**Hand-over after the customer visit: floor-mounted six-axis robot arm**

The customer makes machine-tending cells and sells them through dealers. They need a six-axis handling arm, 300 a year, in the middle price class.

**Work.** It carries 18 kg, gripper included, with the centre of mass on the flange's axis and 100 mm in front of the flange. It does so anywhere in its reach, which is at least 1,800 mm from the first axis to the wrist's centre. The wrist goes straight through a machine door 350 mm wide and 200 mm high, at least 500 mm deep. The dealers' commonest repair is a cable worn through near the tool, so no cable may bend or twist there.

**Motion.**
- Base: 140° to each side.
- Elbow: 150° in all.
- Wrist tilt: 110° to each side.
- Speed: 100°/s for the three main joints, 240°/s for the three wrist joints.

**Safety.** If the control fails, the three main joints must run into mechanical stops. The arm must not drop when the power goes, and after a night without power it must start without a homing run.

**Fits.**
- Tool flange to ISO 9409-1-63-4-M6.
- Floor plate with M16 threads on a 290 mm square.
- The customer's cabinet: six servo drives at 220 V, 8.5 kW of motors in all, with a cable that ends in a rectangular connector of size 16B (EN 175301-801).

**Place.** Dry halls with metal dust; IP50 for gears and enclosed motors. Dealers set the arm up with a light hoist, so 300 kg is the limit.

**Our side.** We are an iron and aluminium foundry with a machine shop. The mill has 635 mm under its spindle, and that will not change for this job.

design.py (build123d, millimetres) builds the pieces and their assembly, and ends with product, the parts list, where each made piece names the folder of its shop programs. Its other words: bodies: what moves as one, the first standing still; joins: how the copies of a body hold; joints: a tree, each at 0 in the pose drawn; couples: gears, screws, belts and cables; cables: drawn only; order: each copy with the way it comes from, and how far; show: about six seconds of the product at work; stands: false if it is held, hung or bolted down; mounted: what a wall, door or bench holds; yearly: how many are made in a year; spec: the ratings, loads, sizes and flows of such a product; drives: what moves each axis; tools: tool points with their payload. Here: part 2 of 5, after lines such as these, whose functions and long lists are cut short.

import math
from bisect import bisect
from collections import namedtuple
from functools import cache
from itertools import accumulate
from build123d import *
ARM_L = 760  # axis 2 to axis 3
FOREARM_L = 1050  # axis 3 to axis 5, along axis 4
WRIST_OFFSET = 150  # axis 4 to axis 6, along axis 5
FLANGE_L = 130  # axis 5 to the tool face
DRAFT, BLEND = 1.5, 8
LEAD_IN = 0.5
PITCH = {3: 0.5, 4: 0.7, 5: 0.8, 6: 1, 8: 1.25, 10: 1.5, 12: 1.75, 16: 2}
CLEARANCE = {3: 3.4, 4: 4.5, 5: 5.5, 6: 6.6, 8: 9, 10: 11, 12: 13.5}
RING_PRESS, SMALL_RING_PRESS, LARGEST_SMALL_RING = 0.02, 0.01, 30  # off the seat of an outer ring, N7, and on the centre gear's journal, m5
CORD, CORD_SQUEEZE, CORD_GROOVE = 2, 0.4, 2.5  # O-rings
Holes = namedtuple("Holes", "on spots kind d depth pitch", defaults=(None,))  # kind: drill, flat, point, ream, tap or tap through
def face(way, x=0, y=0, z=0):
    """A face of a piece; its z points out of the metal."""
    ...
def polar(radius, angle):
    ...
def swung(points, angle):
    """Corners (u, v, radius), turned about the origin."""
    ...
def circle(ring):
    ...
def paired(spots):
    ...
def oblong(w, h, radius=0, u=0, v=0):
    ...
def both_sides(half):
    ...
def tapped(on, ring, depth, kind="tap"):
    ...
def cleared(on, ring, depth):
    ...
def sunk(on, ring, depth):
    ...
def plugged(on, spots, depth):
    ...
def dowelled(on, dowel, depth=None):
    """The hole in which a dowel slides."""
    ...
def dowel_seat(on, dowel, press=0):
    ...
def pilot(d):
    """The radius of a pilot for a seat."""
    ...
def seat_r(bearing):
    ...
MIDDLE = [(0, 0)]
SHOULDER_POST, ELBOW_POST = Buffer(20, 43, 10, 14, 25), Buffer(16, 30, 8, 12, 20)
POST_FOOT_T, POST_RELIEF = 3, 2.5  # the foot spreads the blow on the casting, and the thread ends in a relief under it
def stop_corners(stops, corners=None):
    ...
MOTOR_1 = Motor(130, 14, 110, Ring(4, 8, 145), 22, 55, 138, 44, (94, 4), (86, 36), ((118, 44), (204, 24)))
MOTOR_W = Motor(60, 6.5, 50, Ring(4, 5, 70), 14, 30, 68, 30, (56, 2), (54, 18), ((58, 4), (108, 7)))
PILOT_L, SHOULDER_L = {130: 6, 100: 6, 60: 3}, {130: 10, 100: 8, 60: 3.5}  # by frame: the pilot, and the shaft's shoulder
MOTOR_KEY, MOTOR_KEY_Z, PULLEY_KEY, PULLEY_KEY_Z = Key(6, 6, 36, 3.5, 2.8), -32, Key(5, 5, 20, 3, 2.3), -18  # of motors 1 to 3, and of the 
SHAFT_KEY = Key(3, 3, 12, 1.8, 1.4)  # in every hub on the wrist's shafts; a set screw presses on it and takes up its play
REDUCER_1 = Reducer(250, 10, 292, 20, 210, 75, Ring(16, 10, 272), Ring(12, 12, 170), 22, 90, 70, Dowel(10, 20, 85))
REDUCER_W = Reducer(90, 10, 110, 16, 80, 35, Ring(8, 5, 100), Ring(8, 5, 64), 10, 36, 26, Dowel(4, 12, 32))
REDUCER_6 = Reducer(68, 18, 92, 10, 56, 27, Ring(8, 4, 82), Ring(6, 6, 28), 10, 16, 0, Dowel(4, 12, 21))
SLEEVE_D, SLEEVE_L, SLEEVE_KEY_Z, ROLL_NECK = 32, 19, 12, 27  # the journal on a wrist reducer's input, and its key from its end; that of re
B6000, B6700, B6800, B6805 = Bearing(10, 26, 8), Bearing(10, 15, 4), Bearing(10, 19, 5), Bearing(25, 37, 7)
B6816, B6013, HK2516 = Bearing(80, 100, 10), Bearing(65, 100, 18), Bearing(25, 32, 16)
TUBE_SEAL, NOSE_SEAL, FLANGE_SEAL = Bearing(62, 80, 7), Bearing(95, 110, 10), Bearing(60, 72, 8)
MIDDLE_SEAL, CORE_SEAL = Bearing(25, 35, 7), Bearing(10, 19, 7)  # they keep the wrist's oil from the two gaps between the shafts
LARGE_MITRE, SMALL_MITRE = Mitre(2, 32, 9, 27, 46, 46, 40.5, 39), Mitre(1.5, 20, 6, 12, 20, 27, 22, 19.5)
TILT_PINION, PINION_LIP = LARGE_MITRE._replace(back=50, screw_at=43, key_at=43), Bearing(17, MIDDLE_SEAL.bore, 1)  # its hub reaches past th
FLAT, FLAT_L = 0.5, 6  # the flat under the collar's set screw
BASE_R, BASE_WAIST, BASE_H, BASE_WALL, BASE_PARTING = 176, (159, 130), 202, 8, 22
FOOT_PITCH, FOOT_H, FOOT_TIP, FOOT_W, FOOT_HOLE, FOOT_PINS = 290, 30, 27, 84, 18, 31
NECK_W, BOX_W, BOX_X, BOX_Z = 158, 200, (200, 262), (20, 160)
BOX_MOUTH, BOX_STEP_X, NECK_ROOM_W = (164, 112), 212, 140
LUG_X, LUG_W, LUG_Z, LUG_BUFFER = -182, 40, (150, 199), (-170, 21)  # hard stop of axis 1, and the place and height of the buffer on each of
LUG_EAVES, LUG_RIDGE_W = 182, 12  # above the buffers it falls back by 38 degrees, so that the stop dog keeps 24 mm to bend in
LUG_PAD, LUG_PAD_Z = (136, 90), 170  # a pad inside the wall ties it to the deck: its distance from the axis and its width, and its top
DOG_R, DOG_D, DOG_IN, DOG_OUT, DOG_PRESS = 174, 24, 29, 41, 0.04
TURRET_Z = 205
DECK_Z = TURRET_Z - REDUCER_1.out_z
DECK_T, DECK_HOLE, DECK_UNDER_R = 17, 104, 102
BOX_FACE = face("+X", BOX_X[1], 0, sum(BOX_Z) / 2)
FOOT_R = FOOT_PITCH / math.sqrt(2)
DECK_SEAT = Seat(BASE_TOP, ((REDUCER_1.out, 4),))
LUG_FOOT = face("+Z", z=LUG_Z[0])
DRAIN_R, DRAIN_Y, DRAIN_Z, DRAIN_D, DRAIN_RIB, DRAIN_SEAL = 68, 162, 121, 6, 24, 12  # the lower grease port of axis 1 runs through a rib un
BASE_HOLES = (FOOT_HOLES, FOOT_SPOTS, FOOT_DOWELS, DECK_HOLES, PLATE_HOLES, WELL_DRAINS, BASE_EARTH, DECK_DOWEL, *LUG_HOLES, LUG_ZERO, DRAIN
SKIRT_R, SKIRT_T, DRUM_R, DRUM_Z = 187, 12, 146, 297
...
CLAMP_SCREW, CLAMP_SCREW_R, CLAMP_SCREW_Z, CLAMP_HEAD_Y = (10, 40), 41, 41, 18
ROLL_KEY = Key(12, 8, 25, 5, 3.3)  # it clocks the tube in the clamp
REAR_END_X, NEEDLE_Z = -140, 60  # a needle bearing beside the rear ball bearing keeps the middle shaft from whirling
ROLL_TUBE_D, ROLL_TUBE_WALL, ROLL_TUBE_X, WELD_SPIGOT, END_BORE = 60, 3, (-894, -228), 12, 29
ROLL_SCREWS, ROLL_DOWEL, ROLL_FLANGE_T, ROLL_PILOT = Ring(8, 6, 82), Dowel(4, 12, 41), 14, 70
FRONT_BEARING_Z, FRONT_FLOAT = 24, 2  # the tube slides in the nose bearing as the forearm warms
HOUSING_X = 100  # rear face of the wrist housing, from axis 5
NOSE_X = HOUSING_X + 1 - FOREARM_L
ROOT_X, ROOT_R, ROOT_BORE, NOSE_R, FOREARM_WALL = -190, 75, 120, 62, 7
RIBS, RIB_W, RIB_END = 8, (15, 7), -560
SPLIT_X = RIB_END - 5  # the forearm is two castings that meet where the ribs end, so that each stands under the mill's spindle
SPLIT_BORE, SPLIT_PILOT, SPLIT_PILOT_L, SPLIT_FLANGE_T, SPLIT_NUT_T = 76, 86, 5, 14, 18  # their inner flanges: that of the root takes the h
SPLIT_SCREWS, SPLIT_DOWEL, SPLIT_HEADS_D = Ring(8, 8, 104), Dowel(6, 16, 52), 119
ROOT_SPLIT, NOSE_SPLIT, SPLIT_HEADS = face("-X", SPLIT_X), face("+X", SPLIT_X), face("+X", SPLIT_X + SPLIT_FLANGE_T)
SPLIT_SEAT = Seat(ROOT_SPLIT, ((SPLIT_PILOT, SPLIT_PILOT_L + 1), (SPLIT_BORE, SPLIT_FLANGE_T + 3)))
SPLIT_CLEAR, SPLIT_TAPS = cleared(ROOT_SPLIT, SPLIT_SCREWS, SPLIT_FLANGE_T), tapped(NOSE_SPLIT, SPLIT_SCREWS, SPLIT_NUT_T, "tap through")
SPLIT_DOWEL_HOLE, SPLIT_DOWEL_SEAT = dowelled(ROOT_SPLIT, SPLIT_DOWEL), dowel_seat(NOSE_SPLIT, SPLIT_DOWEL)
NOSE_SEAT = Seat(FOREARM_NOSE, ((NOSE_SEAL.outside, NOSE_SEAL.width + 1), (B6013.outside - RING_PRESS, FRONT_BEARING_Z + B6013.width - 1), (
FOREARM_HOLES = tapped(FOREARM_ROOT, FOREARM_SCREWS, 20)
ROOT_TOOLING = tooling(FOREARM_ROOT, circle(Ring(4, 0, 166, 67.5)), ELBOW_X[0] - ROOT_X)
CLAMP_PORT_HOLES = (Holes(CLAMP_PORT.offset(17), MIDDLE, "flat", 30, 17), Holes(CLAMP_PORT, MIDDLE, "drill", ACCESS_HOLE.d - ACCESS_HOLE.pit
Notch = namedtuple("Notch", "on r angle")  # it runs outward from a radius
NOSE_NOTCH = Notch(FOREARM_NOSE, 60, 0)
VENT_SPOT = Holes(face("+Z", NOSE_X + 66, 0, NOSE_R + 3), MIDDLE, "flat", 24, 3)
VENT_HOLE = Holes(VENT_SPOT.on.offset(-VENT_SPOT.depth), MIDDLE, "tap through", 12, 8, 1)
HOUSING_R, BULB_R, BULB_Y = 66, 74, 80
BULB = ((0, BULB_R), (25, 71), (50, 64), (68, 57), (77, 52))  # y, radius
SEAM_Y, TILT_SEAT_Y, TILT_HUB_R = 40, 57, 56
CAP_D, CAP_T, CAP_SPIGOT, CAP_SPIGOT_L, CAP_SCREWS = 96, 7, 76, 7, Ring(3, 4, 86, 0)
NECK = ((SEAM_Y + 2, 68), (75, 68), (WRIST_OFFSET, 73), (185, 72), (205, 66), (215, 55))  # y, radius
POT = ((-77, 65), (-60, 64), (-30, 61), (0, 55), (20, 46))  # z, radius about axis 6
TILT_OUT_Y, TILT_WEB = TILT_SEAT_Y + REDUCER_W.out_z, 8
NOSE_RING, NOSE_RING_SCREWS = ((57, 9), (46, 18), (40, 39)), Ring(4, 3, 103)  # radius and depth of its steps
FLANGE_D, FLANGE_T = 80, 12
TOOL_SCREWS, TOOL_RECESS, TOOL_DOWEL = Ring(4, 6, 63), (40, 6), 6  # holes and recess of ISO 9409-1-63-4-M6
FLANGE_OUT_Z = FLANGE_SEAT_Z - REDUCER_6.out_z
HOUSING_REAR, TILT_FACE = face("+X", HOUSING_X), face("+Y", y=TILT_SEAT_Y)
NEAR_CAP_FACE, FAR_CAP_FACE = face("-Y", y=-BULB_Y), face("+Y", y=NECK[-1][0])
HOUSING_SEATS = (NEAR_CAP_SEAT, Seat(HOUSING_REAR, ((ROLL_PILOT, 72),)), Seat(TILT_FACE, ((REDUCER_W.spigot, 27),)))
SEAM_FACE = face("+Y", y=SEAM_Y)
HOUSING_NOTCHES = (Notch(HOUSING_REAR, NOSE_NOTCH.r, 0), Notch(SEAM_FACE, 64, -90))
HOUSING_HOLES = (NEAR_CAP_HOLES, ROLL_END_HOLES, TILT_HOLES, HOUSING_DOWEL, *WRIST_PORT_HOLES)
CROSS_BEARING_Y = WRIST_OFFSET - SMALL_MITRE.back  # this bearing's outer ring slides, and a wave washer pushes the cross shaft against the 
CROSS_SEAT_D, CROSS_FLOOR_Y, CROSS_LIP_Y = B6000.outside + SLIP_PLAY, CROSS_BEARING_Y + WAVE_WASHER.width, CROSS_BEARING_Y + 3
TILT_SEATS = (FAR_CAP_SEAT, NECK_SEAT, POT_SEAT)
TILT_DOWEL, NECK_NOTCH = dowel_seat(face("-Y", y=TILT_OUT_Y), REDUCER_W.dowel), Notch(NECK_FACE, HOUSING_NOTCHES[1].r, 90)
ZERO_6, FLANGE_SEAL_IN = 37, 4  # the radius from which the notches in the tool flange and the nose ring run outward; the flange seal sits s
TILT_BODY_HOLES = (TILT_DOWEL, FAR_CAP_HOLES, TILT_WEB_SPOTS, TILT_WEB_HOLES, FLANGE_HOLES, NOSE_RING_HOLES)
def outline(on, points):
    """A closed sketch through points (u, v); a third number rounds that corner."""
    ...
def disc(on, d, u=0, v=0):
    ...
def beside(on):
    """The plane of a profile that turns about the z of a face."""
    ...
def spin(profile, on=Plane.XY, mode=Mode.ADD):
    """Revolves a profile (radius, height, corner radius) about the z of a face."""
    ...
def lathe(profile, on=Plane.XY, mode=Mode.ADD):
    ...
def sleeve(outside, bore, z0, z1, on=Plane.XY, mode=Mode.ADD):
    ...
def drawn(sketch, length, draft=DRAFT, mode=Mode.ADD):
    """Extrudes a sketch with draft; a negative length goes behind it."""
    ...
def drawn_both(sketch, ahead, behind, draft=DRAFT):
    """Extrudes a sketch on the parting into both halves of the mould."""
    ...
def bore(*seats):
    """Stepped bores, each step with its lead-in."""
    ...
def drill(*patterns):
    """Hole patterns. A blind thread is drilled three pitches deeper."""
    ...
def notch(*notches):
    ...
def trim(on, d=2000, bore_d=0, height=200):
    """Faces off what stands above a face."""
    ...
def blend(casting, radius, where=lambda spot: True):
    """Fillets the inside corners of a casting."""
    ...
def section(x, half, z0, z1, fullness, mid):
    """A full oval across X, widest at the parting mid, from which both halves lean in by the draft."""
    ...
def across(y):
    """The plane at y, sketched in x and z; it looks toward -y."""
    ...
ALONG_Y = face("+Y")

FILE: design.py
# ================================================================ base
@cache
def base_skin():
    waist_r, waist_z = BASE_WAIST
    parting = Plane.XY.offset(BASE_PARTING)
    with BuildPart() as skin:
        spin([(0, 0), (BASE_R - 0.5, 0), (BASE_R, BASE_PARTING), (waist_r, waist_z, 150), (waist_r - 1.5, BASE_H, 2), (0, BASE_H)])
        foot = [(BASE_R - 30, -FOOT_W / 2 - 16), (FOOT_R + FOOT_TIP, -FOOT_W / 2, 14), (FOOT_R + FOOT_TIP, FOOT_W / 2, 14), (BASE_R - 30, FOOT_W / 2 + 16)]
        for angle in range(45, 360, 90):
            drawn_both(outline(parting.rotated((0, 0, angle)), foot), FOOT_H - BASE_PARTING, BASE_PARTING)
        blend(skin, BLEND)
        neck, box, (x0, x1) = NECK_W / 2 + 2, BOX_W / 2 + 2, BOX_X
        side = [(85, neck + 45), (140, neck, 70), (x0 - 2, neck, 7), (x0 - 2, box, 9), (x1 + 8, box)]
        drawn_both(outline(parting, side + [(x, -y, *r) for x, y, *r in side[::-1]]), BOX_Z[1] - BASE_PARTING, BASE_PARTING - BOX_Z[0], 1.2)
        with BuildPart():
            drawn(outline(LUG_FOOT, oblong(2 * 30, LUG_W, 2, LUG_X + 30)), LUG_Z[1] - LUG_Z[0])
            gable = [(LUG_W / 2, LUG_Z[0], 0), (LUG_W / 2, LUG_EAVES - 1, 0), (LUG_RIDGE_W / 2, LUG_Z[1], 0)]
            extrude(outline(face("+X", LUG_X), both_sides(gable)), 2 * 30, mode=Mode.INTERSECT)
        trim(BOX_FACE)
    return skin.part


@cache
def base_rooms():
    """The cable room under the deck with its way to the connector box, and the well of reducer 1"""
    waist_r, under, rim = BASE_WAIST[0] - BASE_WALL, DECK_Z - DECK_T, BASE_WAIST[0] - 1.5 - BASE_WALL
    with BuildPart() as lower:
        spin([(0, 0), (BASE_R - BASE_WALL - 3, 0), (BASE_R - BASE_WALL - 3, BASE_PARTING + 10, 30), (waist_r + 1, under + 5, 10), (DECK_UNDER_R + 6, under + 5, 5), (DECK_UNDER_R, under), (DECK_HOLE / 2, under), (DECK_HOLE / 2, DECK_Z + 4), (0, DECK_Z + 4)])
        extrude(outline(face("+Z", z=under), oblong(DRAIN_RIB, BASE_R - DECK_UNDER_R, 0, 0, (BASE_R + DECK_UNDER_R) / 2 - 2)), 10, mode=Mode.SUBTRACT)
        extrude(outline(face("+X", 100), oblong(NECK_ROOM_W, 78, 10, 0, 70)), BOX_X[1] - 100)
        extrude(outline(BOX_FACE, oblong(*BOX_MOUTH, 10)), BOX_STEP_X - BOX_X[1])
        with BuildPart(mode=Mode.PRIVATE) as neck:
            extrude(outline(BOX_FACE, oblong(NECK_ROOM_W, BOX_MOUTH[1], 10)), 140 - BOX_X[1])
            sleeve(2 * BASE_WAIST[0] + 4, 0, 0, BASE_H, mode=Mode.SUBTRACT)
        add(neck.part)
    with BuildPart() as well:
        spin([(0, DECK_Z + 4), (118, DECK_Z + 4), (122, DECK_Z - 1, 3), (rim - 1, DECK_Z - 1, 8), (rim + 1, BASE_H), (0, BASE_H)])
        drawn(outline(top(LUG_PAD_Z), oblong(30, LUG_PAD[1], 6, -LUG_PAD[0] - 15)), DECK_Z - LUG_PAD_Z - 2, -DRAFT, Mode.SUBTRACT)
    return lower.part, well.part


def make_base():
    with BuildPart() as base:
        add(base_skin())
        add(base_rooms(), mode=Mode.SUBTRACT)
        bore(DECK_SEAT)
        drill(*BASE_HOLES)
    return base.part


# ================================================================ turret
UPRIGHT = Plane((0, 0, 0), x_dir=(0, 0, 1), z_dir=(0, 1, 0)).location  # for lofts that run along z and part across y


@cache
def turret_stops():
    with BuildPart() as stops:
        for block, root in zip(stop_corners(STOPS_2), stop_corners(STOPS_2, STOP_2_ROOT)):
            drawn(outline(STOPS_2.foot, block), STOPS_2.high)
            drawn(outline(STOPS_2.foot, root), STOP_2_ROOT_L)
    return stops.part


@cache
def turret_skin():
    near, far = RING_Y
    with BuildPart() as skin:
        spin([(0, TURRET_Z - 20), (SKIRT_R, TURRET_Z - 20), (SKIRT_R, TURRET_Z + SKIRT_T, 4), (DRUM_R, TURRET_Z + SKIRT_T + 5, 14), (DRUM_R - 3, DRUM_Z - 4, 14), (0, DRUM_Z + 1)])
        add(Solid.make_loft([Pos((front + rear) / 2) * UPRIGHT * section(z, (rear - front) / 2, y0, y1, STRUT_FULL, 0) for z, front, rear, y0, y1 in STRUT_ROWS]))
        blend(skin, 12)
        spin([(0, near), (RING_R - 0.4, near, 9), (RING_R, 0), (RING_R - 2.5, far), (0, far)], RING_AXIS)
        blend(skin, 6, lambda spot: spot.Z > PAD_Z + 10)
        for x in (-FORK_X, FORK_X):
            drawn_both(outline(across(0), oblong(FORK_W + 7, FORK_Z[1] - FORK_Z[0] + 20, 17, x, sum(FORK_Z) / 2 - 7)), FORK_Y, FORK_Y, 1.2)
        sleeve(2 * PAD_NECK_R, 0, TURRET_Z - 10, PAD_Z - 5, face("+Z", MOTOR_1_X))
        trim(TURRET_UNDER)
        blend(skin, 3, lambda spot: abs(spot.Y) > 85 and spot.Z < DRUM_Z)
        drawn_both(outline(across(0), oblong(PAD_W + 3, PAD_T + 10, 3, MOTOR_1_X, PAD_Z - PAD_T / 2 + 4)), PAD_W / 2, PAD_W / 2, 1.2)
        trim(PAD_TOP, 200)
        spin([(0, DRUM_Z - 10), (TUBE_BOSS_R + 5, DRUM_Z - 10), (TUBE_BOSS_R, PAD_Z), (0, PAD_Z)])
        drawn(outline(across(GUSSET_Y[0]), GUSSET), GUSSET_Y[0] - GUSSET_Y[1])
        spin([(0, 0), (EYE_BOSS_D / 2, 0, 3), (EYE_BOSS_D / 2, -50, 20), (6, -85), (0, -85)], EYE_HOLE.on)
        extrude(disc(across(GUSSET_Y[0]), CABLE_EYE_D, *CABLE_EYE), -40, mode=Mode.SUBTRACT)
        spin([(0, 0), (MARK_BOSS_D / 2, 0, 4), (MARK_BOSS_D / 2 + 1, -32), (0, -32)], face("+Z", *MARK_BOSS))
        blend(skin, 6, lambda spot: spot.Z > MARK_BOSS[2] - 40)
        drawn(outline(FRONT_PAD_HOLES.on, oblong(*FRONT_PAD_SIZE, 12)), -28, -8)
        add(turret_stops())
    return skin.part


@cache
def turret_rooms():
    """The gear room, the pockets of motor 2 and reducer 2, and the hollow of the strut with its window."""
    floor, ceiling = GEAR_ROOM_Z
    near, far = RING_Y
    with BuildPart() as gears:
        lathe([(0, floor), (GEAR_ROOM_R, floor, 2), (GEAR_ROOM_R, ceiling - 3, 5), (66, ceiling), (60, GEAR_BEARING_Z), (0, GEAR_BEARING_Z)])
        for spot in MOTOR_1_BLIND.spots:
            extrude(disc(PAD_TOP, 22, *spot), -MOTOR_1_BLIND.depth - 10, mode=Mode.SUBTRACT)
        lathe([(0, floor), (PAD_NECK_R - 10, floor, 2), (PAD_NECK_R - 10, PAD_Z), (0, PAD_Z)], face("+Z", MOTOR_1_X))
        extrude(disc(DOG_SEAT.on, DOG_BOSS[0]), -DOG_BOSS[1], mode=Mode.SUBTRACT)
    with BuildPart() as motor:
        lathe([(0, near), (RING_MOUTH_R, near), (RING_MOUTH_R - 2.5, 56, 4), (MOTOR_2_BOSS + 8, 56, 3), (MOTOR_2_BOSS + 5, MOTOR_2_Y + 3), (MOTOR_2_BOSS, MOTOR_2_Y), (0, MOTOR_2_Y)], RING_AXIS)
    with BuildPart() as reducer:
        lathe([(0, MOTOR_2_Y + MOTOR_2_WALL), (88, MOTOR_2_Y + MOTOR_2_WALL, 2), (88, REDUCER_2_Y), (REDUCER_2_BOSS, REDUCER_2_Y), (REDUCER_2_BOSS + 6, 72, 2), (RING_FAR_R - 1, 72, 3), (RING_FAR_R, far), (0, far)], RING_AXIS)
    with BuildPart() as strut:
        drawn(outline(across(0), STRUT_POCKET), -STRUT_POCKET_L, 1.2)
        fillet(strut.faces().sort_by(Axis.Y)[-1].edges(), 3)
        drawn(disc(across(0), STRUT_PRINT_D, *STRUT_PRINT_AT), -far - 16, 1.2)
        drawn(outline(across(0), oblong(*WINDOW_SIZE, 21, *WINDOW_AT)), 60)
    return gears.part, motor.part, reducer.part, strut.part


def make_turret():
    with BuildPart() as turret:
        add(turret_skin())
        add(turret_rooms(), mode=Mode.SUBTRACT)
        bore(*TURRET_SEATS)
        drill(*TURRET_HOLES)
    return turret.part


# ================================================================ upper arm
def arm_beam(wall=0):
    return Solid.make_loft([UPRIGHT * section(z, half - wall, inner + wall, outer - wall, ARM_FULL, ARM_PARTING) for z, half, inner, outer in ARM_ROWS])


def stop_outline(grow=0):
    """The corners of the elbow's stop and the middles of its two arcs."""
    (r0, r1), (a0, a1) = STOP_R, STOP_SPAN
    lead = math.degrees(grow / r1)
    return [[polar(r, angle - 90) for angle in (a0 - lead, (a0 + a1) / 2, a1 + lead)] for r in (r0 - grow, r1 + grow)]


def stop_sketch(on, grow=0):
    inner, outer = stop_outline(grow)
    rim = Wire([Edge.make_three_point_arc(*outer), Edge.make_line(outer[2], inner[2]), Edge.make_three_point_arc(*inner[::-1]), Edge.make_line(inner[0], outer[0])])
    return on * Face(rim)


@cache
def arm_skin():
    with BuildPart() as skin:
        for hub in HUBS:
            spin([(0, hub.inner), (hub.r - 1.4, hub.inner), (hub.r, ARM_PARTING), (hub.crown, hub.outer, hub.edge), (0, hub.outer)], face("+Y", z=hub.z))
        add(arm_beam())
        blend(skin, 12, lambda spot: spot.Z < ARM_L / 2)
        blend(skin, BLEND, lambda spot: spot.Z > ARM_L / 2)
        drawn(stop_sketch(STOP_FACE, 1), UPPER_HUB.inner - ARM_PARTING + 6, -DRAFT)
        for angle in ARM_LUGS:
            drawn(outline(ARM_LUG_FACE, swung(oblong(ARM_LUG_R[1] - ARM_LUG_R[0], ARM_LUG_W, 4, sum(ARM_LUG_R) / 2), 90 - angle)), ARM_LUG_Y - ARM_PARTING + 6, -DRAFT)
    return skin.part


@cache
def arm_rooms():
    """The cable way from hub to hub, and the recesses round the two reducers"""
    with BuildPart() as way:
        for hub in HUBS:
            floor, wall = hub.seat + hub.web, hub.r - 8
            pad = [(hub.mouth / 2 + 2, floor), (hub.mouth / 2 + 10, floor - 10, 3), (wall, floor - 10, 6)] if hub is LOWER_HUB else [(wall, floor, 6)]
            spin([(0, floor), *pad, (hub.crown - 7, hub.outer - 12, hub.edge / 2), (hub.mouth / 2, hub.outer - 12), (hub.mouth / 2, hub.outer), (0, hub.outer)], face("+Y", z=hub.z))
        with BuildPart(mode=Mode.PRIVATE) as beam:
            add(arm_beam(ARM_WALL))
            for hub in HUBS:
                sleeve(2 * hub.crown - 30, 0, 100, 270, face("+Y", z=hub.z), Mode.SUBTRACT)
        add(beam.part)
    with BuildPart() as lower:
        spin([(0, LOWER_HUB.inner), (LOWER_HUB.r - 11, LOWER_HUB.inner), (LOWER_HUB.r - 12, LOWER_HUB.seat - 2, 5), (98, LOWER_HUB.seat - 2), (95, LOWER_HUB.seat - 4), (0, LOWER_HUB.seat - 4)], ALONG_Y)
    with BuildPart() as upper:
        sleeve(UPPER_HUB.reducer.spigot + 6, 0, UPPER_HUB.inner, UPPER_HUB.seat - 4, face("+Y", z=ARM_L))
    return way.part, lower.part, upper.part


def make_upper_arm():
    with BuildPart() as arm:
        add(arm_skin())
        add(arm_rooms(), mode=Mode.SUBTRACT)
        trim(HUB_COVER_HOLES[1].on, UPPER_HUB.cover + 8)
        bore(*HUB_SEATS)
        drill(*ARM_HOLES)
    return arm.part


# ================================================================ elbow housing
ALONG_X = face("+X")


def house_sketch(on, inset=0, barrel=True):
    """The pear section of the motor box: a crowned top, and flanks that run into the barrel."""
    r, high, half = BARREL_R[1] - inset, HOUSE_TOP - inset, HOUSE_HALF - inset * 0.75
    (y, z), corners = polar(r, HOUSE_FOOT), [(half, high - HOUSE_CROWN), (-half, high - HOUSE_CROWN)]
    feet = [(side * (y + (y - half) * sunk), z + (z - high + HOUSE_CROWN) * sunk) for sunk in [0 if barrel else 0.1] for side in (1, -1)]
    under = Edge.make_three_point_arc(feet[1], (0, -r), feet[0]) if barrel else Edge.make_line(feet[1], feet[0])
    sketch = Face(Wire([Edge.make_line(feet[0], corners[0]), Edge.make_three_point_arc(corners[0], (0, high), corners[1]), Edge.make_line(corners[1], feet[1]), under]))
    return on * sketch.fillet_2d(HOUSE_EDGE - inset, sketch.vertices().sort_by(Axis.Y)[-2:])

@cache
def elbow_skin():
    front, rear = ELBOW_X
    with BuildPart() as skin:
        extrude(house_sketch(ELBOW_REAR, barrel=False), rear - HOUSE_X + 10, dir=(-1, 0, 0))
        extrude(disc(face("+Z", HOUSE_X + HOUSE_BOW), 2 * HOUSE_BOW), HOUSE_TOP + 10, mode=Mode.INTERSECT)
        fillet(skin.faces().sort_by(Axis.X)[0].edges().sort_by(Axis.Z)[1:], HOUSE_NOSE)
        spin([(0, front), (BARREL_R[0], front), (BARREL_R[1], HOUSE_X - 20, 300), (BARREL_R[1], rear), (0, rear)], ALONG_X.rotated((-90, 0, 0)))
        blend(skin, BLEND)
        spin([(0, ELBOW_Y[0]), (ELBOW_RING_R + 0.8, ELBOW_Y[0], 4), (ELBOW_RING_R + 1.5, 0), (ELBOW_RING_R - 1, ELBOW_Y[1]), (0, ELBOW_Y[1])], ELBOW_AXIS)
        drawn_both(outline(across(0), CHEEK), -ELBOW_Y[0], CHEEK_Y)
        blend(skin, 6, lambda spot: spot.Z > -BARREL_R[1] - 5)
        for lug in stop_corners(STOPS_3):
            drawn(outline(STOPS_3.foot, lug), STOPS_3.high)
        drawn_both(outline(across(0), oblong(HOUSE_PAD[0], 2 * HOUSE_PAD[2], 2, *HOUSE_PAD_AT)), HOUSE_PAD[1] / 2, HOUSE_PAD[1] / 2)
        for boss in (outline(SIDE_FACE, oblong(*SIDE_PAD, 6)), disc(LEAD_HOLE.on, LEAD_BOSS_D)):
            drawn(boss, 10 - abs(boss.center().Y), -DRAFT)
    return skin.part


@cache
def elbow_rooms():
    """The motor box, the grease room of axis 3, the pocket of motor 3 and the pocket beside it."""
    front, rear = ELBOW_X
    boss_r, boss_x = ROLL_BOSS
    with BuildPart() as box:
        extrude(house_sketch(face("+X", HOUSE_X + 11), ELBOW_WALL), rear - HOUSE_X - 11, dir=(1, 0, 0))
        spin([(0, boss_x), (boss_r, boss_x, 4), (boss_r + 1, front + FRONT_WALL + 2, 3), (BARREL_R[0] - ELBOW_WALL + 1, front + FRONT_WALL + 2, 3), (BARREL_R[1] - ELBOW_WALL - 1, HOUSE_X + 14), (0, HOUSE_X + 14)], ALONG_X)
        for y, z in LEDGES:
            wall = (Vector(y, z).normalized() if z < 0 else Vector(0, 1)) * 10
            extrude(LEDGE_FACE * Pos(y + wall.X, z + wall.Y, -2) * Rot(0, 0, math.degrees(math.atan2(wall.Y, wall.X))) * outline(Plane.XY, oblong(2 * LEDGE_R + 20, 2 * LEDGE_R, LEDGE_R - 1)), -30, mode=Mode.SUBTRACT)
            extrude(disc(LEDGE_FACE, LEDGE_BOSS, y, z), -4, mode=Mode.SUBTRACT)
        for y, z in COVER_SPOTS:
            extrude(disc(ELBOW_REAR, COVER_BOSS_D, y, z), -22, mode=Mode.SUBTRACT)
    with BuildPart() as grease:
        spin([(0, MOTOR_3_Y + 18), (48, MOTOR_3_Y + 18), (51, MOTOR_3_Y + MOTOR_3_WALL), (90, MOTOR_3_Y + MOTOR_3_WALL, 6), (90, 44, 6), (72, 44), (72, 50), (0, 50)], ELBOW_AXIS)
        extrude(outline(across(0), oblong(200, 60, 0, 0, -62)), -60, mode=Mode.SUBTRACT)
    with BuildPart() as motor:
        extrude(outline(MOTOR_3_FACE, oblong(*MOTOR_3_POCKET, 12)), 60)
    with BuildPart() as cheek:
        drawn(outline(across(-5), CHEEK_POCKET), 40)
    return box.part, grease.part, motor.part, cheek.part


def make_elbow_housing():
    with BuildPart() as elbow:
        add(elbow_skin())
        add(elbow_rooms(), mode=Mode.SUBTRACT)
        bore(*ELBOW_SEATS)
        drill(*ELBOW_HOLES)
    return elbow.part


# ================================================================ forearm
def forearm_r(x):
    return ROOT_R + (NOSE_R - ROOT_R) * (x - ROOT_X) / (NOSE_X - ROOT_X)


@cache
def forearm_skin():
    root = ELBOW_X[0]
    with BuildPart() as skin:
        spin([(0, root + 5), (FOREARM_PILOT_R - LEAD_IN, root + 5), (FOREARM_PILOT_R, root + 5 - LEAD_IN), (FOREARM_PILOT_R, root),
              (BARREL_R[0], root), (BARREL_R[0] - 1.2, ROOT_X, 2), (ROOT_R, ROOT_X, 4), (forearm_r(SPLIT_X), SPLIT_X), (0, SPLIT_X)], ALONG_X)
        ends = ((ROOT_X + 4, BARREL_R[0] - 1.8, RIB_W[0]), (RIB_END, forearm_r(RIB_END) - 0.5, RIB_W[1]))
        rib = Solid.make_loft([outline(face("+X", x), [(62, -w / 2 - 5), (r, -w / 2, 3), (r, w / 2, 3), (62, w / 2 + 5)]).outer_wire() for x, r, w in ends], ruled=True)
        add([Rot(360 * k / RIBS, 0, 0) * rib for k in range(RIBS)])
    return skin.part


@cache
def forearm_room():
    """The bore"""
    rear, front = ROOT_X - 14, SPLIT_HEADS.origin.X
    with BuildPart() as room:
        spin([(0, ELBOW_X[0] + 5), (ROOT_BORE / 2, ELBOW_X[0] + 5), (ROOT_BORE / 2, ROOT_X, 8), (forearm_r(rear) - FOREARM_WALL, rear, 12),
              (forearm_r(front) - FOREARM_WALL, front + 3, 2), (0, front + 3)], ALONG_X)
    return room.part


def make_forearm():
    with BuildPart() as forearm:
        add(forearm_skin())
        add(forearm_room(), mode=Mode.SUBTRACT)
        trim(SPLIT_HEADS, SPLIT_HEADS_D, height=6)
        bore(SPLIT_SEAT)
        drill(FOREARM_HOLES, ROOT_TOOLING, SPLIT_CLEAR, SPLIT_DOWEL_HOLE, *CLAMP_PORT_HOLES)
    return forearm.part


@cache
def nose_skin():
    r, end = pilot(SPLIT_PILOT), SPLIT_X + SPLIT_PILOT_L
    with BuildPart() as skin:
        lathe([(0, end), (r, end, LEAD_IN), (r, SPLIT_X), (forearm_r(SPLIT_X), SPLIT_X), (NOSE_R, NOSE_X), (0, NOSE_X)], ALONG_X)
    return skin.part


@cache
def nose_room():
    """The bore"""
    rear, front, end = SPLIT_X - SPLIT_NUT_T, NOSE_X + NOSE_SEAT.steps[-1][1], SPLIT_X + SPLIT_PILOT_L
    with BuildPart() as room:
        spin([(0, end), (SPLIT_BORE / 2 - 1, end), (SPLIT_BORE / 2 - 1, rear, 3), (forearm_r(rear) - FOREARM_WALL, rear, 4),
              (forearm_r(front) - FOREARM_WALL, front, 6), (42, front), (42, NOSE_X), (0, NOSE_X)], ALONG_X)
    return room.part


def make_forearm_nose():
    with BuildPart() as nose:
        add(nose_skin())
        add(nose_room(), mode=Mode.SUBTRACT)
        bore(NOSE_SEAT)
        drill(SPLIT_TAPS, SPLIT_DOWEL_SEAT, VENT_SPOT, VENT_HOLE)
        notch(NOSE_NOTCH)
    return nose.part


# ================================================================ wrist housing
def bulb_section(x, share):
    """The bulb's outline across axis 4, blended by share into the circle of the rear face; the halves lean in from the parting."""
    quarter = [*BULB, (BULB_Y + 3, 36), (BULB_Y + 4, 18)]
    spots = []
    for y, z in quarter:
        angle = math.atan2(z, y)
        spots.append((y + (HOUSING_R * math.cos(angle) - y) * share, z + (HOUSING_R * math.sin(angle) - z) * share))
    tip = BULB_Y + 4.5 + (HOUSING_R - BULB_Y - 4.5) * share
    half = [(tip, 0), *spots[::-1], *[(-y, z) for y, z in spots[1:]], (-tip, 0)]
    return [Edge.make_spline([Vector(x, y, side * z) for y, z in half], [Vector(0, 0, side), Vector(0, 0, -side)]) for side in (1, -1)]


@cache
def housing_skin():
    with BuildPart() as skin:
        upper, lower = bulb_section(0, 0)
        revolve(Face(Wire([upper, Edge.make_line(upper @ 1, upper @ 0)])), Axis.Y, -180)
        add(Solid.make_loft([Wire(bulb_section(x, share)) for x, share in ((0, 0), (20, 0.03), (40, 0.14), (60, 0.36), (80, 0.66), (HOUSING_X, 1))]))
    return skin.part


@cache
def housing_room():
    """The gear room"""
    with BuildPart() as room:
        spin([(0, -BULB_Y + 21), (44, -BULB_Y + 21, 4), (57, -42, 20), (BULB_R - 9, 0, 40), (60, 30, 6), (0, 30)], ALONG_Y)
    return room.part


def make_wrist_housing():
    with BuildPart() as housing:
        add(housing_skin())
        trim(NEAR_CAP_FACE, 200)
        trim(SEAM_FACE, 2 * NECK[0][1] + 4, 2 * TILT_HUB_R)
        trim(TILT_FACE, 2 * TILT_HUB_R + 2)
        add(housing_room(), mode=Mode.SUBTRACT)
        bore(*HOUSING_SEATS)
        drill(*HOUSING_HOLES)
        notch(*HOUSING_NOTCHES)
    return housing.part


# ================================================================ tilting body
def swell(rows, on):
    """Revolves a smooth line through rows (height, radius)."""
    line = Edge.make_spline([Vector(r, h) for h, r in rows])
    ends = Wire.make_polygon([line @ 1, (0, rows[-1][0]), (0, rows[0][0]), line @ 0], close=False)
    revolve(beside(on) * Face(Wire([line, *ends.edges()])), Axis(on.origin, on.z_dir))


@cache
def tilt_skin():
    with BuildPart() as skin:
        swell(NECK, ALONG_Y)
        swell(POT, face("+Z", y=WRIST_OFFSET))
        blend(skin, 14)
    return skin.part


@cache
def tilt_room():
    """The gear room"""
    web, far = TILT_OUT_Y + TILT_WEB + 2, NECK[-1][0] - 21
    with BuildPart() as room:
        spin([(0, CROSS_LIP_Y), (18, CROSS_LIP_Y), (20, web, 3), (59, web, 6), (64, far, 18), (0, far)], ALONG_Y)
        extrude(outline(face("-Z", 0, WRIST_OFFSET, -40), oblong(140, 140)), 40, mode=Mode.SUBTRACT)
    return room.part


def make_tilting_body():
    with BuildPart() as body:
        add(tilt_skin())
        trim(FAR_CAP_FACE, CAP_D + 10)
        add(tilt_room(), mode=Mode.SUBTRACT)
        bore(*TILT_SEATS)
        drill(*TILT_BODY_HOLES)
        notch(NECK_NOTCH)
    return body.part


# ================================================================ turned pieces
Turned = namedtuple("Turned", "outside inside")
TOP = Plane.XY


def turn(shape):
    inside = shape.inside or [(0, shape.outside[0][1]), (0, shape.outside[-1][1])]
    lathe([*shape.outside, *inside[::-1]])


def top(z):
    return face("+Z", z=z)


def under(z=0):
    return face("-Z", z=z)


def set_screw(radius, z, bore_d, m=4):
    return Holes(face("+X", radius, 0, z), MIDDLE, "tap through", m, radius - bore_d / 2)


def keyway(key, bore_d, z0, z1):
    extrude(outline(top(z0), oblong(bore_d / 2 + key.way, key.w, 0, (bore_d / 2 + key.way) / 2)), z1 - z0, mode=Mode.SUBTRACT)


def key_floor(key, d, z):
    return face("+X", d / 2 - key.seat, 0, z)


def key_seat(key, d, z):
    extrude(key_outline(key_floor(key, d, z), key.w, key.length), key.h, dir=(1, 0, 0), mode=Mode.SUBTRACT)


def key_outline(on, width, length):
    return on * Face(Wire([Edge.make_line((width / 2, (width - length) / 2), (width / 2, (length - width) / 2)), Edge.make_three_point_arc((width / 2, (length - width) / 2), (0, length / 2), (-width / 2, (length - width) / 2)),
                           Edge.make_line((-width / 2, (length - width) / 2), (-width / 2, (width - length) / 2)), Edge.make_three_point_arc((-width / 2, (width - length) / 2), (0, -length / 2), (width / 2, (width - length) / 2))]))


def flat(d, z, length):
    """A flat for a set screw, toward +x."""
    extrude(outline(face("+X", d / 2 - FLAT, 0, z), oblong(d, length)), 2, mode=Mode.SUBTRACT)


def spur_teeth(teeth, z0, width):
    """Cuts involute gaps, 20 degrees, with a tooth on +x."""
    pitch_r = GEAR_MODULE * teeth / 2
    base_r, root_r, over_r = pitch_r * math.cos(math.radians(20)), pitch_r - 1.25 * GEAR_MODULE, pitch_r + 1.1 * GEAR_MODULE
    roll = lambda r: math.degrees(math.tan(a := math.acos(min(base_r / r, 1))) - a)
    half_gap = lambda r: 90 / teeth + math.degrees(BACKLASH / 2 / pitch_r) + roll(r) - roll(pitch_r)
    start_r = max(base_r, pitch_r - GEAR_MODULE)
    flanks = [[polar(r, side * half_gap(r)) for r in (start_r, pitch_r, over_r)] for side in (1, -1)]
    root = Edge.make_three_point_arc(flanks[0][0], (root_r, 0), flanks[1][0])
    gap = Solid.extrude(top(z0) * Face(Wire([root, *(Edge.make_three_point_arc(*flank) for flank in flanks), Edge.make_line(flanks[0][2], flanks[1][2])])), (0, 0, width))
    add([Rot(0, 0, 360 * (k + 0.5) / teeth) * gap for k in range(teeth)], mode=Mode.SUBTRACT)


def tip_r(teeth):
    return GEAR_MODULE * (teeth + 2) / 2


PINION = Turned([(tip_r(PINION_TEETH), 0, 0.5), (tip_r(PINION_TEETH), PINION_W, 0.5), (PINION_HUB / 2, PINION_W), (PINION_HUB / 2, PINION_L, 1)], [(MOTOR_1.shaft / 2, 0, 0.5), (MOTOR_1.shaft / 2, PINION_L, 0.5)])


def make_pinion():
    with BuildPart() as pinion:
        turn(PINION)
        keyway(MOTOR_KEY, MOTOR_1.shaft, 0, PINION_L)
        spur_teeth(PINION_TEETH, 0, PINION_W)
    return pinion.part


GEAR_L = GEAR_W + GEAR_JOURNAL + B6816.width
CENTRE_GEAR = Turned([(tip_r(GEAR_TEETH), 0, 0.5), (tip_r(GEAR_TEETH), GEAR_W, 0.5), (42.5, GEAR_W), (42.5, GEAR_W + GEAR_JOURNAL), ((B6816.bore + RING_PRESS) / 2, GEAR_W + GEAR_JOURNAL), ((B6816.bore + RING_PRESS) / 2, GEAR_L, 0.5)],
                     [(40, 0, 0.5), (40, 5), (34, 5), (34, GEAR_L, 0.5)])
GEAR_HOLES = (cleared(top(GEAR_W), GEAR_SCREWS, GEAR_W), Holes(top(GEAR_W), circle(GEAR_WINDOWS), "flat", GEAR_WINDOW_D, GEAR_W))


def make_centre_gear():
    with BuildPart() as gear:
        turn(CENTRE_GEAR)
        drill(*GEAR_HOLES)
        spur_teeth(GEAR_TEETH, 0, GEAR_W)
    return gear.part


TUBE_L = TUBE_TOP - DECK_Z + TUBE_FLANGE_T
CABLE_TUBE = Turned([(TUBE_FLANGE / 2, 0, 0.5), (TUBE_FLANGE / 2, TUBE_FLANGE_T, 0.5), (pilot(REDUCER_1.bore), TUBE_FLANGE_T), (pilot(REDUCER_1.bore), TUBE_FLANGE_T + 8, 0.5), (TUBE_SEAL.bore / 2, TUBE_FLANGE_T + 8), (TUBE_SEAL.bore / 2, TUBE_L, 1)],
                    [(TUBE_BORE / 2, 0, 2), (TUBE_BORE / 2, TUBE_L, 1.5)])
TUBE_HOLES, TUBE_CORD_Z = cleared(under(), TUBE_SCREWS, TUBE_FLANGE_T), TUBE_FLANGE_T + 4


def make_cable_tube():
    with BuildPart() as tube:
        turn(CABLE_TUBE)
        cord_groove(REDUCER_1.bore, TUBE_CORD_Z)
        drill(TUBE_HOLES)
    return tube.part


STOP_DOG = Turned([((DOG_D + DOG_PRESS) / 2, -DOG_IN, 1), ((DOG_D + DOG_PRESS) / 2, DOG_OUT, 1.5)], [])


def make_stop_dog():
    with BuildPart() as dog:
        turn(STOP_DOG)
    return dog.part


def post_shape(post):
    """z = 0 is the underside of its foot."""
    return Turned([(post.m / 2, -post.stud, 1), (post.m / 2, 0), (post.foot / 2, 0, 0.3), (post.foot / 2, POST_FOOT_T, 0.3), (post.d / 2, POST_FOOT_T), (post.d / 2, post.high, 0.5)], [])


def relief_d(post):
    return post.m - 1.6 * PITCH[post.m]


def crush_post(post):
    with BuildPart() as part:
        turn(post_shape(post))
        sleeve(post.foot, relief_d(post), -POST_RELIEF, 0, mode=Mode.SUBTRACT)
    return part.part


def make_shoulder_buffer():
    return crush_post(SHOULDER_POST)


def make_elbow_buffer():
    return crush_post(ELBOW_POST)


ROLL_HUB = Turned([(HUB_D / 2, -2.5, 0.5), (HUB_D / 2, HUB_FOOT), (HUB_CLAMP_D / 2, HUB_FOOT, 0.5), (HUB_CLAMP_D / 2, HUB_L, 0.5)],
                  [(REDUCER_W.out / 2, -2.5, 0.5), (REDUCER_W.out / 2, 0), (HUB_BORE / 2, 0, 0.5), (HUB_BORE / 2, HUB_L, 1)])
ROLL_HUB_HOLES, ROLL_HUB_SINKS = cleared(top(HUB_HEADS), REDUCER_W.out_screws, HUB_HEADS), sunk(top(HUB_L), REDUCER_W.out_screws, HUB_L - HUB_HEADS)
ROLL_HUB_DOWEL = dowel_seat(under(), REDUCER_W.dowel)
CLAMP_SEAT = face("-Y", -CLAMP_SCREW_R, -CLAMP_HEAD_Y, CLAMP_SCREW_Z)
CLAMP_SCREW_HOLES = (Holes(CLAMP_SEAT.offset(24), MIDDLE, "flat", 18, 24), Holes(CLAMP_SEAT, MIDDLE, "flat", CLEARANCE[CLAMP_SCREW[0]], CLAMP_HEAD_Y),
                     Holes(CLAMP_SEAT.offset(-CLAMP_HEAD_Y - HUB_SLIT / 2), MIDDLE, "tap through", CLAMP_SCREW[0], 35))


def make_roll_hub():
    with BuildPart() as hub:
        turn(ROLL_HUB)
        keyway(ROLL_KEY, HUB_BORE, 0, HUB_L)
        drill(ROLL_HUB_HOLES, ROLL_HUB_SINKS, ROLL_HUB_DOWEL, *CLAMP_SCREW_HOLES)
        extrude(outline(top(HUB_SLIT_Z), oblong(HUB_CLAMP_D, 2 * HUB_CLAMP_D, 0, HUB_SLIT_X - HUB_CLAMP_D / 2)), HUB_SLIT, mode=Mode.SUBTRACT)
        extrude(outline(top(HUB_SLIT_Z + HUB_SLIT), oblong(HUB_CLAMP_D, HUB_SLIT, 0, -HUB_CLAMP_D / 2)), HUB_L, mode=Mode.SUBTRACT)
    return hub.part


ROLL_TUBE_L = ROLL_TUBE_X[1] - ROLL_TUBE_X[0]
WELD_R = ROLL_TUBE_D / 2 - ROLL_TUBE_WALL - 0.2
FRONT_NOSE, FRONT_L = TILT_PINION.back - HOUSING_X, ROLL_TUBE_X[0] + FOREARM_L - HOUSING_X
FRONT_JOURNAL, MIDDLE_SEAL_Z = (FRONT_BEARING_Z - FRONT_FLOAT, FRONT_BEARING_Z + B6013.width + FRONT_FLOAT), FRONT_NOSE + B6805.width + MIDDLE_SEAL.width + 1
FRONT_END = Turned([(23, FRONT_NOSE, 0.5), (23, -12), (pilot(ROLL_PILOT), -12, 0.5), (pilot(ROLL_PILOT), 0), (NOSE_SEAL.bore / 2, 0, 0.5), (NOSE_SEAL.bore / 2, ROLL_FLANGE_T, 1), (35.5, ROLL_FLANGE_T), (35.5, FRONT_JOURNAL[0]),
                    (pilot(B6013.bore), FRONT_JOURNAL[0]), (pilot(B6013.bore), FRONT_JOURNAL[1], 1), (ROLL_TUBE_D / 2, FRONT_JOURNAL[1]), (ROLL_TUBE_D / 2, FRONT_L, 1), (WELD_R, FRONT_L), (WELD_R, FRONT_L + WELD_SPIGOT, 1)],
                   [(seat_r(B6805), FRONT_NOSE, 0.5), (seat_r(B6805), FRONT_NOSE + B6805.width), (MIDDLE_SEAL.outside / 2, FRONT_NOSE + B6805.width, 0.3), (MIDDLE_SEAL.outside / 2, MIDDLE_SEAL_Z),
                    (END_BORE / 2, MIDDLE_SEAL_Z), (END_BORE / 2, FRONT_L + WELD_SPIGOT, 0.5)])
FRONT_END_HOLES, FRONT_END_DOWEL, FRONT_CORD_Z = cleared(top(ROLL_FLANGE_T), ROLL_SCREWS, ROLL_FLANGE_T), dowelled(under(), ROLL_DOWEL), -6  # the pin's hole is blind, so that it is shut in
REAR_L, REAR_STUB_L, REAR_KEY_Z, NEEDLE_END = REAR_END_X - ROLL_TUBE_X[1], REAR_END_X - ROLL_OUT_X + HUB_L, 26, NEEDLE_Z + HK2516.width
REAR_END = Turned([(pilot(HUB_BORE), 0, 1), (pilot(HUB_BORE), REAR_STUB_L), (ROLL_TUBE_D / 2, REAR_STUB_L, 0.5), (ROLL_TUBE_D / 2, REAR_L, 1), (WELD_R, REAR_L), (WELD_R, REAR_L + WELD_SPIGOT, 1)],
                  [(seat_r(B6805), 0, 0.5), (seat_r(B6805), B6805.width), (HK2516.outside / 2 + 0.5, B6805.width), (HK2516.outside / 2 + 0.5, NEEDLE_Z), (seat_r(HK2516), NEEDLE_Z, 0.3), (seat_r(HK2516), NEEDLE_END),
                   (END_BORE / 2, NEEDLE_END), (END_BORE / 2, REAR_L + WELD_SPIGOT, 0.5)])


def make_roll_tube_front_end():
    with BuildPart() as end:
        turn(FRONT_END)
        cord_groove(ROLL_PILOT, FRONT_CORD_Z)
        drill(FRONT_END_HOLES, FRONT_END_DOWEL)
    return end.part


def make_roll_tube_rear_end():
    with BuildPart() as end:
        turn(REAR_END)
        key_seat(ROLL_KEY, HUB_BORE, REAR_KEY_Z)
    return end.part


def make_roll_tube():
    with BuildPart() as tube:
        sleeve(ROLL_TUBE_D, ROLL_TUBE_D - 2 * ROLL_TUBE_WALL, 0, ROLL_TUBE_L)
    return tube.part


# The long shafts have z = 0 on axis 5 and run toward the elbow.
Shaft = namedtuple("Shaft", "d start end shape keys flats")
COLLAR_Z, REAR_KEY_IN = FOREARM_L + REAR_END_X, SHAFT_KEY.length / 2 + 1.5
LEAD_ANGLE, SMALL_LEAD, LARGE_LEAD = 30, 0.8, 1.75  # polished cones lead the seals on: to 8.4 on the inner shaft and to 21.5 on the middle one, as DIN 3760 asks


def led_end(r, z, drop, inward):
    """A cone from the end of a shaft or bore up to its radius."""
    return [(r - drop, z), (r, z + inward * abs(drop) / math.tan(math.radians(LEAD_ANGLE)))][::inward]


def shaft_of(d, start, end, lead, keys, flats=(), inside=()):
    return Shaft(d, start, end, Turned([*led_end(d / 2, start, lead, 1), *led_end(d / 2, end, SMALL_LEAD, -1)], inside), (*keys, end - REAR_KEY_IN), flats)


MIDDLE_START = TILT_PINION.web + B6800.width + PINION_LIP.width
CORE_SEAT_Z = MIDDLE_START + CORE_SEAL.width + 1  # the core seal stops on this shoulder
MIDDLE_SHAFT = shaft_of(MIDDLE_D, MIDDLE_START, FOREARM_L + MIDDLE_END, LARGE_LEAD, [TILT_PINION.key_at], [COLLAR_Z + 6],
                        [*led_end(CORE_SEAL.outside / 2, MIDDLE_START, -LEAD_IN, 1), (CORE_SEAL.outside / 2, CORE_SEAT_Z), (MIDDLE_BORE / 2, CORE_SEAT_Z), *led_end(MIDDLE_BORE / 2, FOREARM_L + MIDDLE_END, -SMALL_LEAD, -1)])
INNER_SHAFT = shaft_of(INNER_D, SMALL_MITRE.web, FOREARM_L + INNER_END, SMALL_LEAD, [SMALL_MITRE.key_at])


def long_shaft(shaft):
    with BuildPart() as part:
        turn(shaft.shape)
        for z in shaft.keys:
            key_seat(SHAFT_KEY, shaft.d, z)
        for z in shaft.flats:
            flat(shaft.d, z, FLAT_L)
    return part.part


def make_middle_shaft():
    return long_shaft(MIDDLE_SHAFT)


def make_inner_shaft():
    return long_shaft(INNER_SHAFT)


CROSS_D, CROSS_START, CROSS_END, CROSS_SHOULDER = 12, -SMALL_MITRE.back - B6000.width - 1, WRIST_OFFSET - SMALL_MITRE.web, CROSS_BEARING_Y - B6000.width
CROSS_SHAFT = Turned([(INNER_D / 2, CROSS_START, 0.5), (INNER_D / 2, -SMALL_MITRE.web), (CROSS_D / 2, -SMALL_MITRE.web), (CROSS_D / 2, CROSS_SHOULDER), (INNER_D / 2, CROSS_SHOULDER), (INNER_D / 2, CROSS_END, 0.5)], [])
CROSS_KEYS = (-SMALL_MITRE.key_at, WRIST_OFFSET - SMALL_MITRE.key_at)


def make_cross_shaft():
    with BuildPart() as shaft:
        turn(CROSS_SHAFT)
        for z in CROSS_KEYS:
            key_seat(SHAFT_KEY, INNER_D, z)
    return shaft.part


BUSH_R, BUSH_LIP_R, BUSH_ENDS = (MIDDLE_BORE + BUSH_PRESS) / 2, B6700.outside / 2 - BUSH_LIP[1], (-BUSH_LIP[0], B6700.width + BUSH_LIP[0])
STEADY_BUSH = Turned([(BUSH_R, z, 0.8) for z in BUSH_ENDS],
                     [(BUSH_LIP_R, BUSH_ENDS[0]), (BUSH_LIP_R, 0), (B6700.outside / 2, 0), (B6700.outside / 2, B6700.width), (BUSH_LIP_R, B6700.width), (BUSH_LIP_R, BUSH_ENDS[1])])
SHAFT_COLLAR = Turned([(14.2, 0), (14.2, 1), (COLLAR_D / 2, 1, 0.5), (COLLAR_D / 2, COLLAR_L + 1, 0.5)], [(MIDDLE_D / 2, 0, 0.3), (MIDDLE_D / 2, COLLAR_L + 1, 0.5)])
COLLAR_SCREW = set_screw(COLLAR_D / 2, 6, MIDDLE_D)


def make_steady_bush():
    with BuildPart() as bush:
        turn(STEADY_BUSH)
    return bush.part

def make_shaft_collar():
    with BuildPart() as collar:
        turn(SHAFT_COLLAR)
        drill(COLLAR_SCREW)
    return collar.part


# ---------------------------------------------------------------- pulleys: teeth from z = 0, then a rim, then the hub
Pulley = namedtuple("Pulley", "teeth shape key bore way screws blind")  # way: the ends of the keyed bore; blind: it ends at a shoulder
RIM_Z = PULLEY_W + RIM_T
RUN_OUT_D, RUN_OUT_W = 28.5, 2  # a blind keyway runs out into a recess, which takes the broach's tip and its chips


def pulley_r(teeth):
    return teeth * BELT_PITCH / math.tau - PITCH_LINE


def pulley(teeth, key, bore_d, hub_d, hub_l, screw_z=None, boss=(), inside=()):
    r, end = pulley_r(teeth), RIM_Z + hub_l
    hub = [(r + 2, RIM_Z), (hub_d / 2, RIM_Z), (hub_d / 2, end, 0.3)] if hub_l else [(r + 2, RIM_Z, 0.3)]
    outside = [*boss, (r, 0, 0.3), (r, PULLEY_W), (r + 2, PULLEY_W), *hub]
    blind, inside = bool(inside), inside or [(bore_d / 2, outside[0][1], 0.3)]
    screws = [set_screw(hub_d / 2 if screw_z > RIM_Z else r, screw_z, bore_d)] if screw_z else []
    return Pulley(teeth, Turned(outside, [*inside, (bore_d / 2, end, 0.3)]), key, bore_d, (inside[-1][1], end), screws, blind)


def motor_x(belt):
    return PLATE_REAR_X + belt.stand + SLIDE_T


def motor_pulley(belt):
    """It reaches from the shoulder of the motor's shaft to a little past its end."""
    start = motor_x(belt) - MOTOR_W.shaft_l - END_GAP - belt.x + PULLEY_W
    return pulley(belt.teeth, PULLEY_KEY, MOTOR_W.shaft, 28, motor_x(belt) - SHOULDER_L[MOTOR_W.frame] - belt.x - RIM_T, boss=[(12, start, 0.3), (12, 0)] * (start < 0))


TILT_BOSS, TILT_SHAFT_Z = 8, BELT_5.x - MIDDLE_END
TILT_SCREW_Z = BELT_5.x - LEDGE_X + 3.5  # the set screw stands in front of the motor plate, where a straight key reaches it from the port
ROLL_SHOULDER_X = ROLL_SEAT_X + REDUCER_W.spigot_l + 1 + ROLL_NECK
MOTOR_PULLEY_4, MOTOR_PULLEY_5, MOTOR_PULLEY_6 = map(motor_pulley, BELTS)
ROLL_PULLEY = pulley(BELT_4.teeth, SHAFT_KEY, SLEEVE_D, 46, BELT_4.x - RIM_Z - ROLL_SHOULDER_X, 16)
TILT_PULLEY = pulley(BELT_5.teeth, SHAFT_KEY, MIDDLE_D, 0, 0, TILT_SCREW_Z, [(16, -TILT_BOSS, 0.3), (16, 0)],
                     [(seat_r(B6800), -TILT_BOSS, 0.3), (seat_r(B6800), B6800.width - TILT_BOSS), (8.5, B6800.width - TILT_BOSS), (8.5, TILT_SHAFT_Z), (MIDDLE_D / 2, TILT_SHAFT_Z)])
FLANGE_PULLEY = pulley(BELT_6.teeth, SHAFT_KEY, INNER_D, 15.5, BELT_6.x - RIM_Z - BELT_5.x - TILT_BOSS, 8)  # its nose lies on the inner ring of the rear core bearing


def groove_arcs(r, gap=0):
    """Tip, root and tip of the groove on +x, or the line that keeps a gap from them."""
    root, apart = Vector(r - GROOVE_DEPTH + GROOVE_D / 2, 0), GROOVE_D / 2 + TIP_ROUND
    angle = math.degrees(math.acos((root.X ** 2 + (r - TIP_ROUND) ** 2 - apart ** 2) / (2 * root.X * (r - TIP_ROUND))))
    lands = [polar(r + gap, side * angle) for side in (1, -1)]
    flanks = [root + (Vector(polar(r - TIP_ROUND, side * angle)) - root) * (GROOVE_D / 2 - gap) / apart for side in (1, -1)]
    floor = Edge.make_three_point_arc(flanks[0], (r - GROOVE_DEPTH + gap, 0), flanks[1])
    return [Edge.make_tangent_arc(lands[0], polar(1, angle - 90), flanks[0]), floor, Edge.make_tangent_arc(flanks[1], floor % 1, lands[1])]


def toothed(wheel):
    r = pulley_r(wheel.teeth)
    arcs, beyond = groove_arcs(r), (r + GROOVE_DEPTH, 0)
    with BuildPart() as part:
        turn(wheel.shape)
        groove = Solid.extrude(Face(Wire([*arcs, Edge.make_line(arcs[2] @ 1, beyond), Edge.make_line(beyond, arcs[0] @ 0)])), (0, 0, PULLEY_W))
        add([Rot(0, 0, 360 * k / wheel.teeth) * groove for k in range(wheel.teeth)], mode=Mode.SUBTRACT)
        if wheel.blind:
            sleeve(RUN_OUT_D, 0, wheel.way[0], wheel.way[0] + RUN_OUT_W, mode=Mode.SUBTRACT)
        keyway(wheel.key, wheel.bore, *wheel.way)
        drill(*wheel.screws)
    return part.part


def make_motor_pulley_4():
    return toothed(MOTOR_PULLEY_4)


def make_motor_pulley_5():
    return toothed(MOTOR_PULLEY_5)


def make_motor_pulley_6():
    return toothed(MOTOR_PULLEY_6)


def make_roll_pulley():
    return toothed(ROLL_PULLEY)


def make_tilt_pulley():
    return toothed(TILT_PULLEY)


def make_flange_pulley():
    return toothed(FLANGE_PULLEY)


# ---------------------------------------------------------------- caps and flange: z = 0 is the outer face
CAP_GROOVE = (CAP_SPIGOT / 2 - CORD + CORD_SQUEEZE, CAP_T + 2.5)  # radius, start
CAP_RIM = [(CAP_D / 2, 0, 0.5), (CAP_D / 2, CAP_T), (pilot(CAP_SPIGOT), CAP_T), (pilot(CAP_SPIGOT), CAP_T + CAP_SPIGOT_L, 0.5)]
CAP_BOSS = BULB_Y - SMALL_MITRE.back
BEARING_CAP = Turned([*CAP_RIM, (18, CAP_T + CAP_SPIGOT_L), (18, CAP_BOSS, 0.5)], [(0, 0), (0, CAP_BOSS - 14), (10, CAP_BOSS - 14), (10, CAP_BOSS - B6000.width), (seat_r(B6000), CAP_BOSS - B6000.width), (seat_r(B6000), CAP_BOSS, 0.5)])
PLAIN_CAP = Turned(CAP_RIM, [])
CAP_HOLES = (cleared(under(), CAP_SCREWS, CAP_T), sunk(under(), CAP_SCREWS, 4.2))
CAP_PORT = plugged(under(), MIDDLE, CAP_T + CAP_SPIGOT_L)  # for oil


def round_cap(shape, *ports):
    with BuildPart() as cap:
        turn(shape)
        sleeve(CAP_D, 2 * CAP_GROOVE[0], CAP_GROOVE[1], CAP_GROOVE[1] + CORD_GROOVE, mode=Mode.SUBTRACT)
        drill(*CAP_HOLES, *ports)
    return cap.part


def make_bearing_cap():
    return round_cap(BEARING_CAP)


def make_plain_cap():
    return round_cap(PLAIN_CAP, CAP_PORT)


NOSE_STEPS = [point for (r, depth), above in zip(NOSE_RING, (0, NOSE_RING[0][1], NOSE_RING[1][1])) for point in ((r, above), (r, depth, 1))]
NOSE_L = NOSE_RING[-1][1]
FLANGE_SEAL_Z = NOSE_L - FLANGE_SEAL_IN - FLANGE_SEAL.width
NOSE = Turned([(pilot(REDUCER_6.flange + 2), -2, 0.5), (pilot(REDUCER_6.flange + 2), 0), *NOSE_STEPS],
              [(35, -2, 0.5), (35, FLANGE_SEAL_Z - 9), (33, FLANGE_SEAL_Z - 9), (33, FLANGE_SEAL_Z), (FLANGE_SEAL.outside / 2, FLANGE_SEAL_Z), (FLANGE_SEAL.outside / 2, NOSE_L, 0.5)])
NOSE_HOLES = (cleared(top(NOSE_RING[0][1]), NOSE_RING_SCREWS, NOSE_RING[0][1]), sunk(top(NOSE_RING[0][1]), NOSE_RING_SCREWS, 3.5))
NOSE_ZERO = Notch(top(NOSE_L), ZERO_6, 0)


def make_nose_ring():
    with BuildPart() as ring:
        turn(NOSE)
        drill(*NOSE_HOLES)
        notch(NOSE_ZERO)
    return ring.part


TOOL_L = FLANGE_L + FLANGE_OUT_Z
TOOL_FLANGE = Turned([(FLANGE_D / 2, 0, 1), (FLANGE_D / 2, FLANGE_T, 1), (FLANGE_SEAL.bore / 2, FLANGE_T), (FLANGE_SEAL.bore / 2, TOOL_L + 3, 0.5)],
                     [(TOOL_RECESS[0] / 2, 0, 0.5), (TOOL_RECESS[0] / 2, TOOL_RECESS[1]), (6, TOOL_RECESS[1], 0.5), (6, TOOL_L), (REDUCER_6.out / 2, TOOL_L), (REDUCER_6.out / 2, TOOL_L + 3, 0.3)])
TOOL_SINK = TOOL_L - TOOL_RECESS[1] - 32
TOOL_HOLES = (cleared(under(TOOL_RECESS[1]), REDUCER_6.out_screws, TOOL_L - TOOL_RECESS[1]), sunk(under(TOOL_RECESS[1]), REDUCER_6.out_screws, TOOL_SINK),
              tapped(under(), TOOL_SCREWS, FLANGE_T - 3), Holes(under(), [(TOOL_SCREWS.pcd / 2, 0)], "ream", TOOL_DOWEL, 8))
TOOL_ZERO, TOOL_CLOCK = Notch(top(FLANGE_T), ZERO_6, 0), dowel_seat(top(TOOL_L), REDUCER_6.dowel)


def make_tool_flange():
    with BuildPart() as flange:
        turn(TOOL_FLANGE)
        drill(*TOOL_HOLES, TOOL_CLOCK)
        notch(TOOL_ZERO)
    return flange.part


# ================================================================ plates, covers and the stop
WRIST_MOTORS = [polar(belt.centres, belt.angle) for belt in BELTS]


# A slide has its origin on its motor's axis. Its screws stand in upright slots; way is where the belt tightens
Slide = namedtuple("Slide", "outline screws way")
UPPER_SLIDE = Slide([(-31, -31, 4), (17.5, -31, 3), (17.5, -49.5, 6), (34.5, -49.5, 6), (34.5, -30, 20), (31, -15, 20), (31, 25, 10), (20, 49.5, 5), (-31, 49.5, 5)], [(-16, 37), (14, 37), (26, -39)], 1)
LOWER_SLIDE = Slide(both_sides([(31, -30, 8), (31, -15, 2.5), (46.5, -15, 10), (46.5, 25, 6), (31, 31, 5)]), paired([(37.5, -4), (37.5, 16)]), -1)
SLIDES = ((UPPER_SLIDE, 1), (UPPER_SLIDE, -1), (LOWER_SLIDE, 1))  # that of motor 5 is turned over
SLIDE_TAPS = tapped(top(SLIDE_T), MOTOR_W.screws, SLIDE_T, "tap through")
# The plate and the slides stay 3 mm or more from the cored wall and the cover's bosses, all along their way in
MOTOR_PLATE = both_sides([(22, -81, 20), (47, -62, 20), (52, -50, 10), (76, -39, 8), (77, -18, 8), (63, 48, 30), (63, 86, 20), (58, 106, 10), (35, 122, 10), (33, 137, 8)])
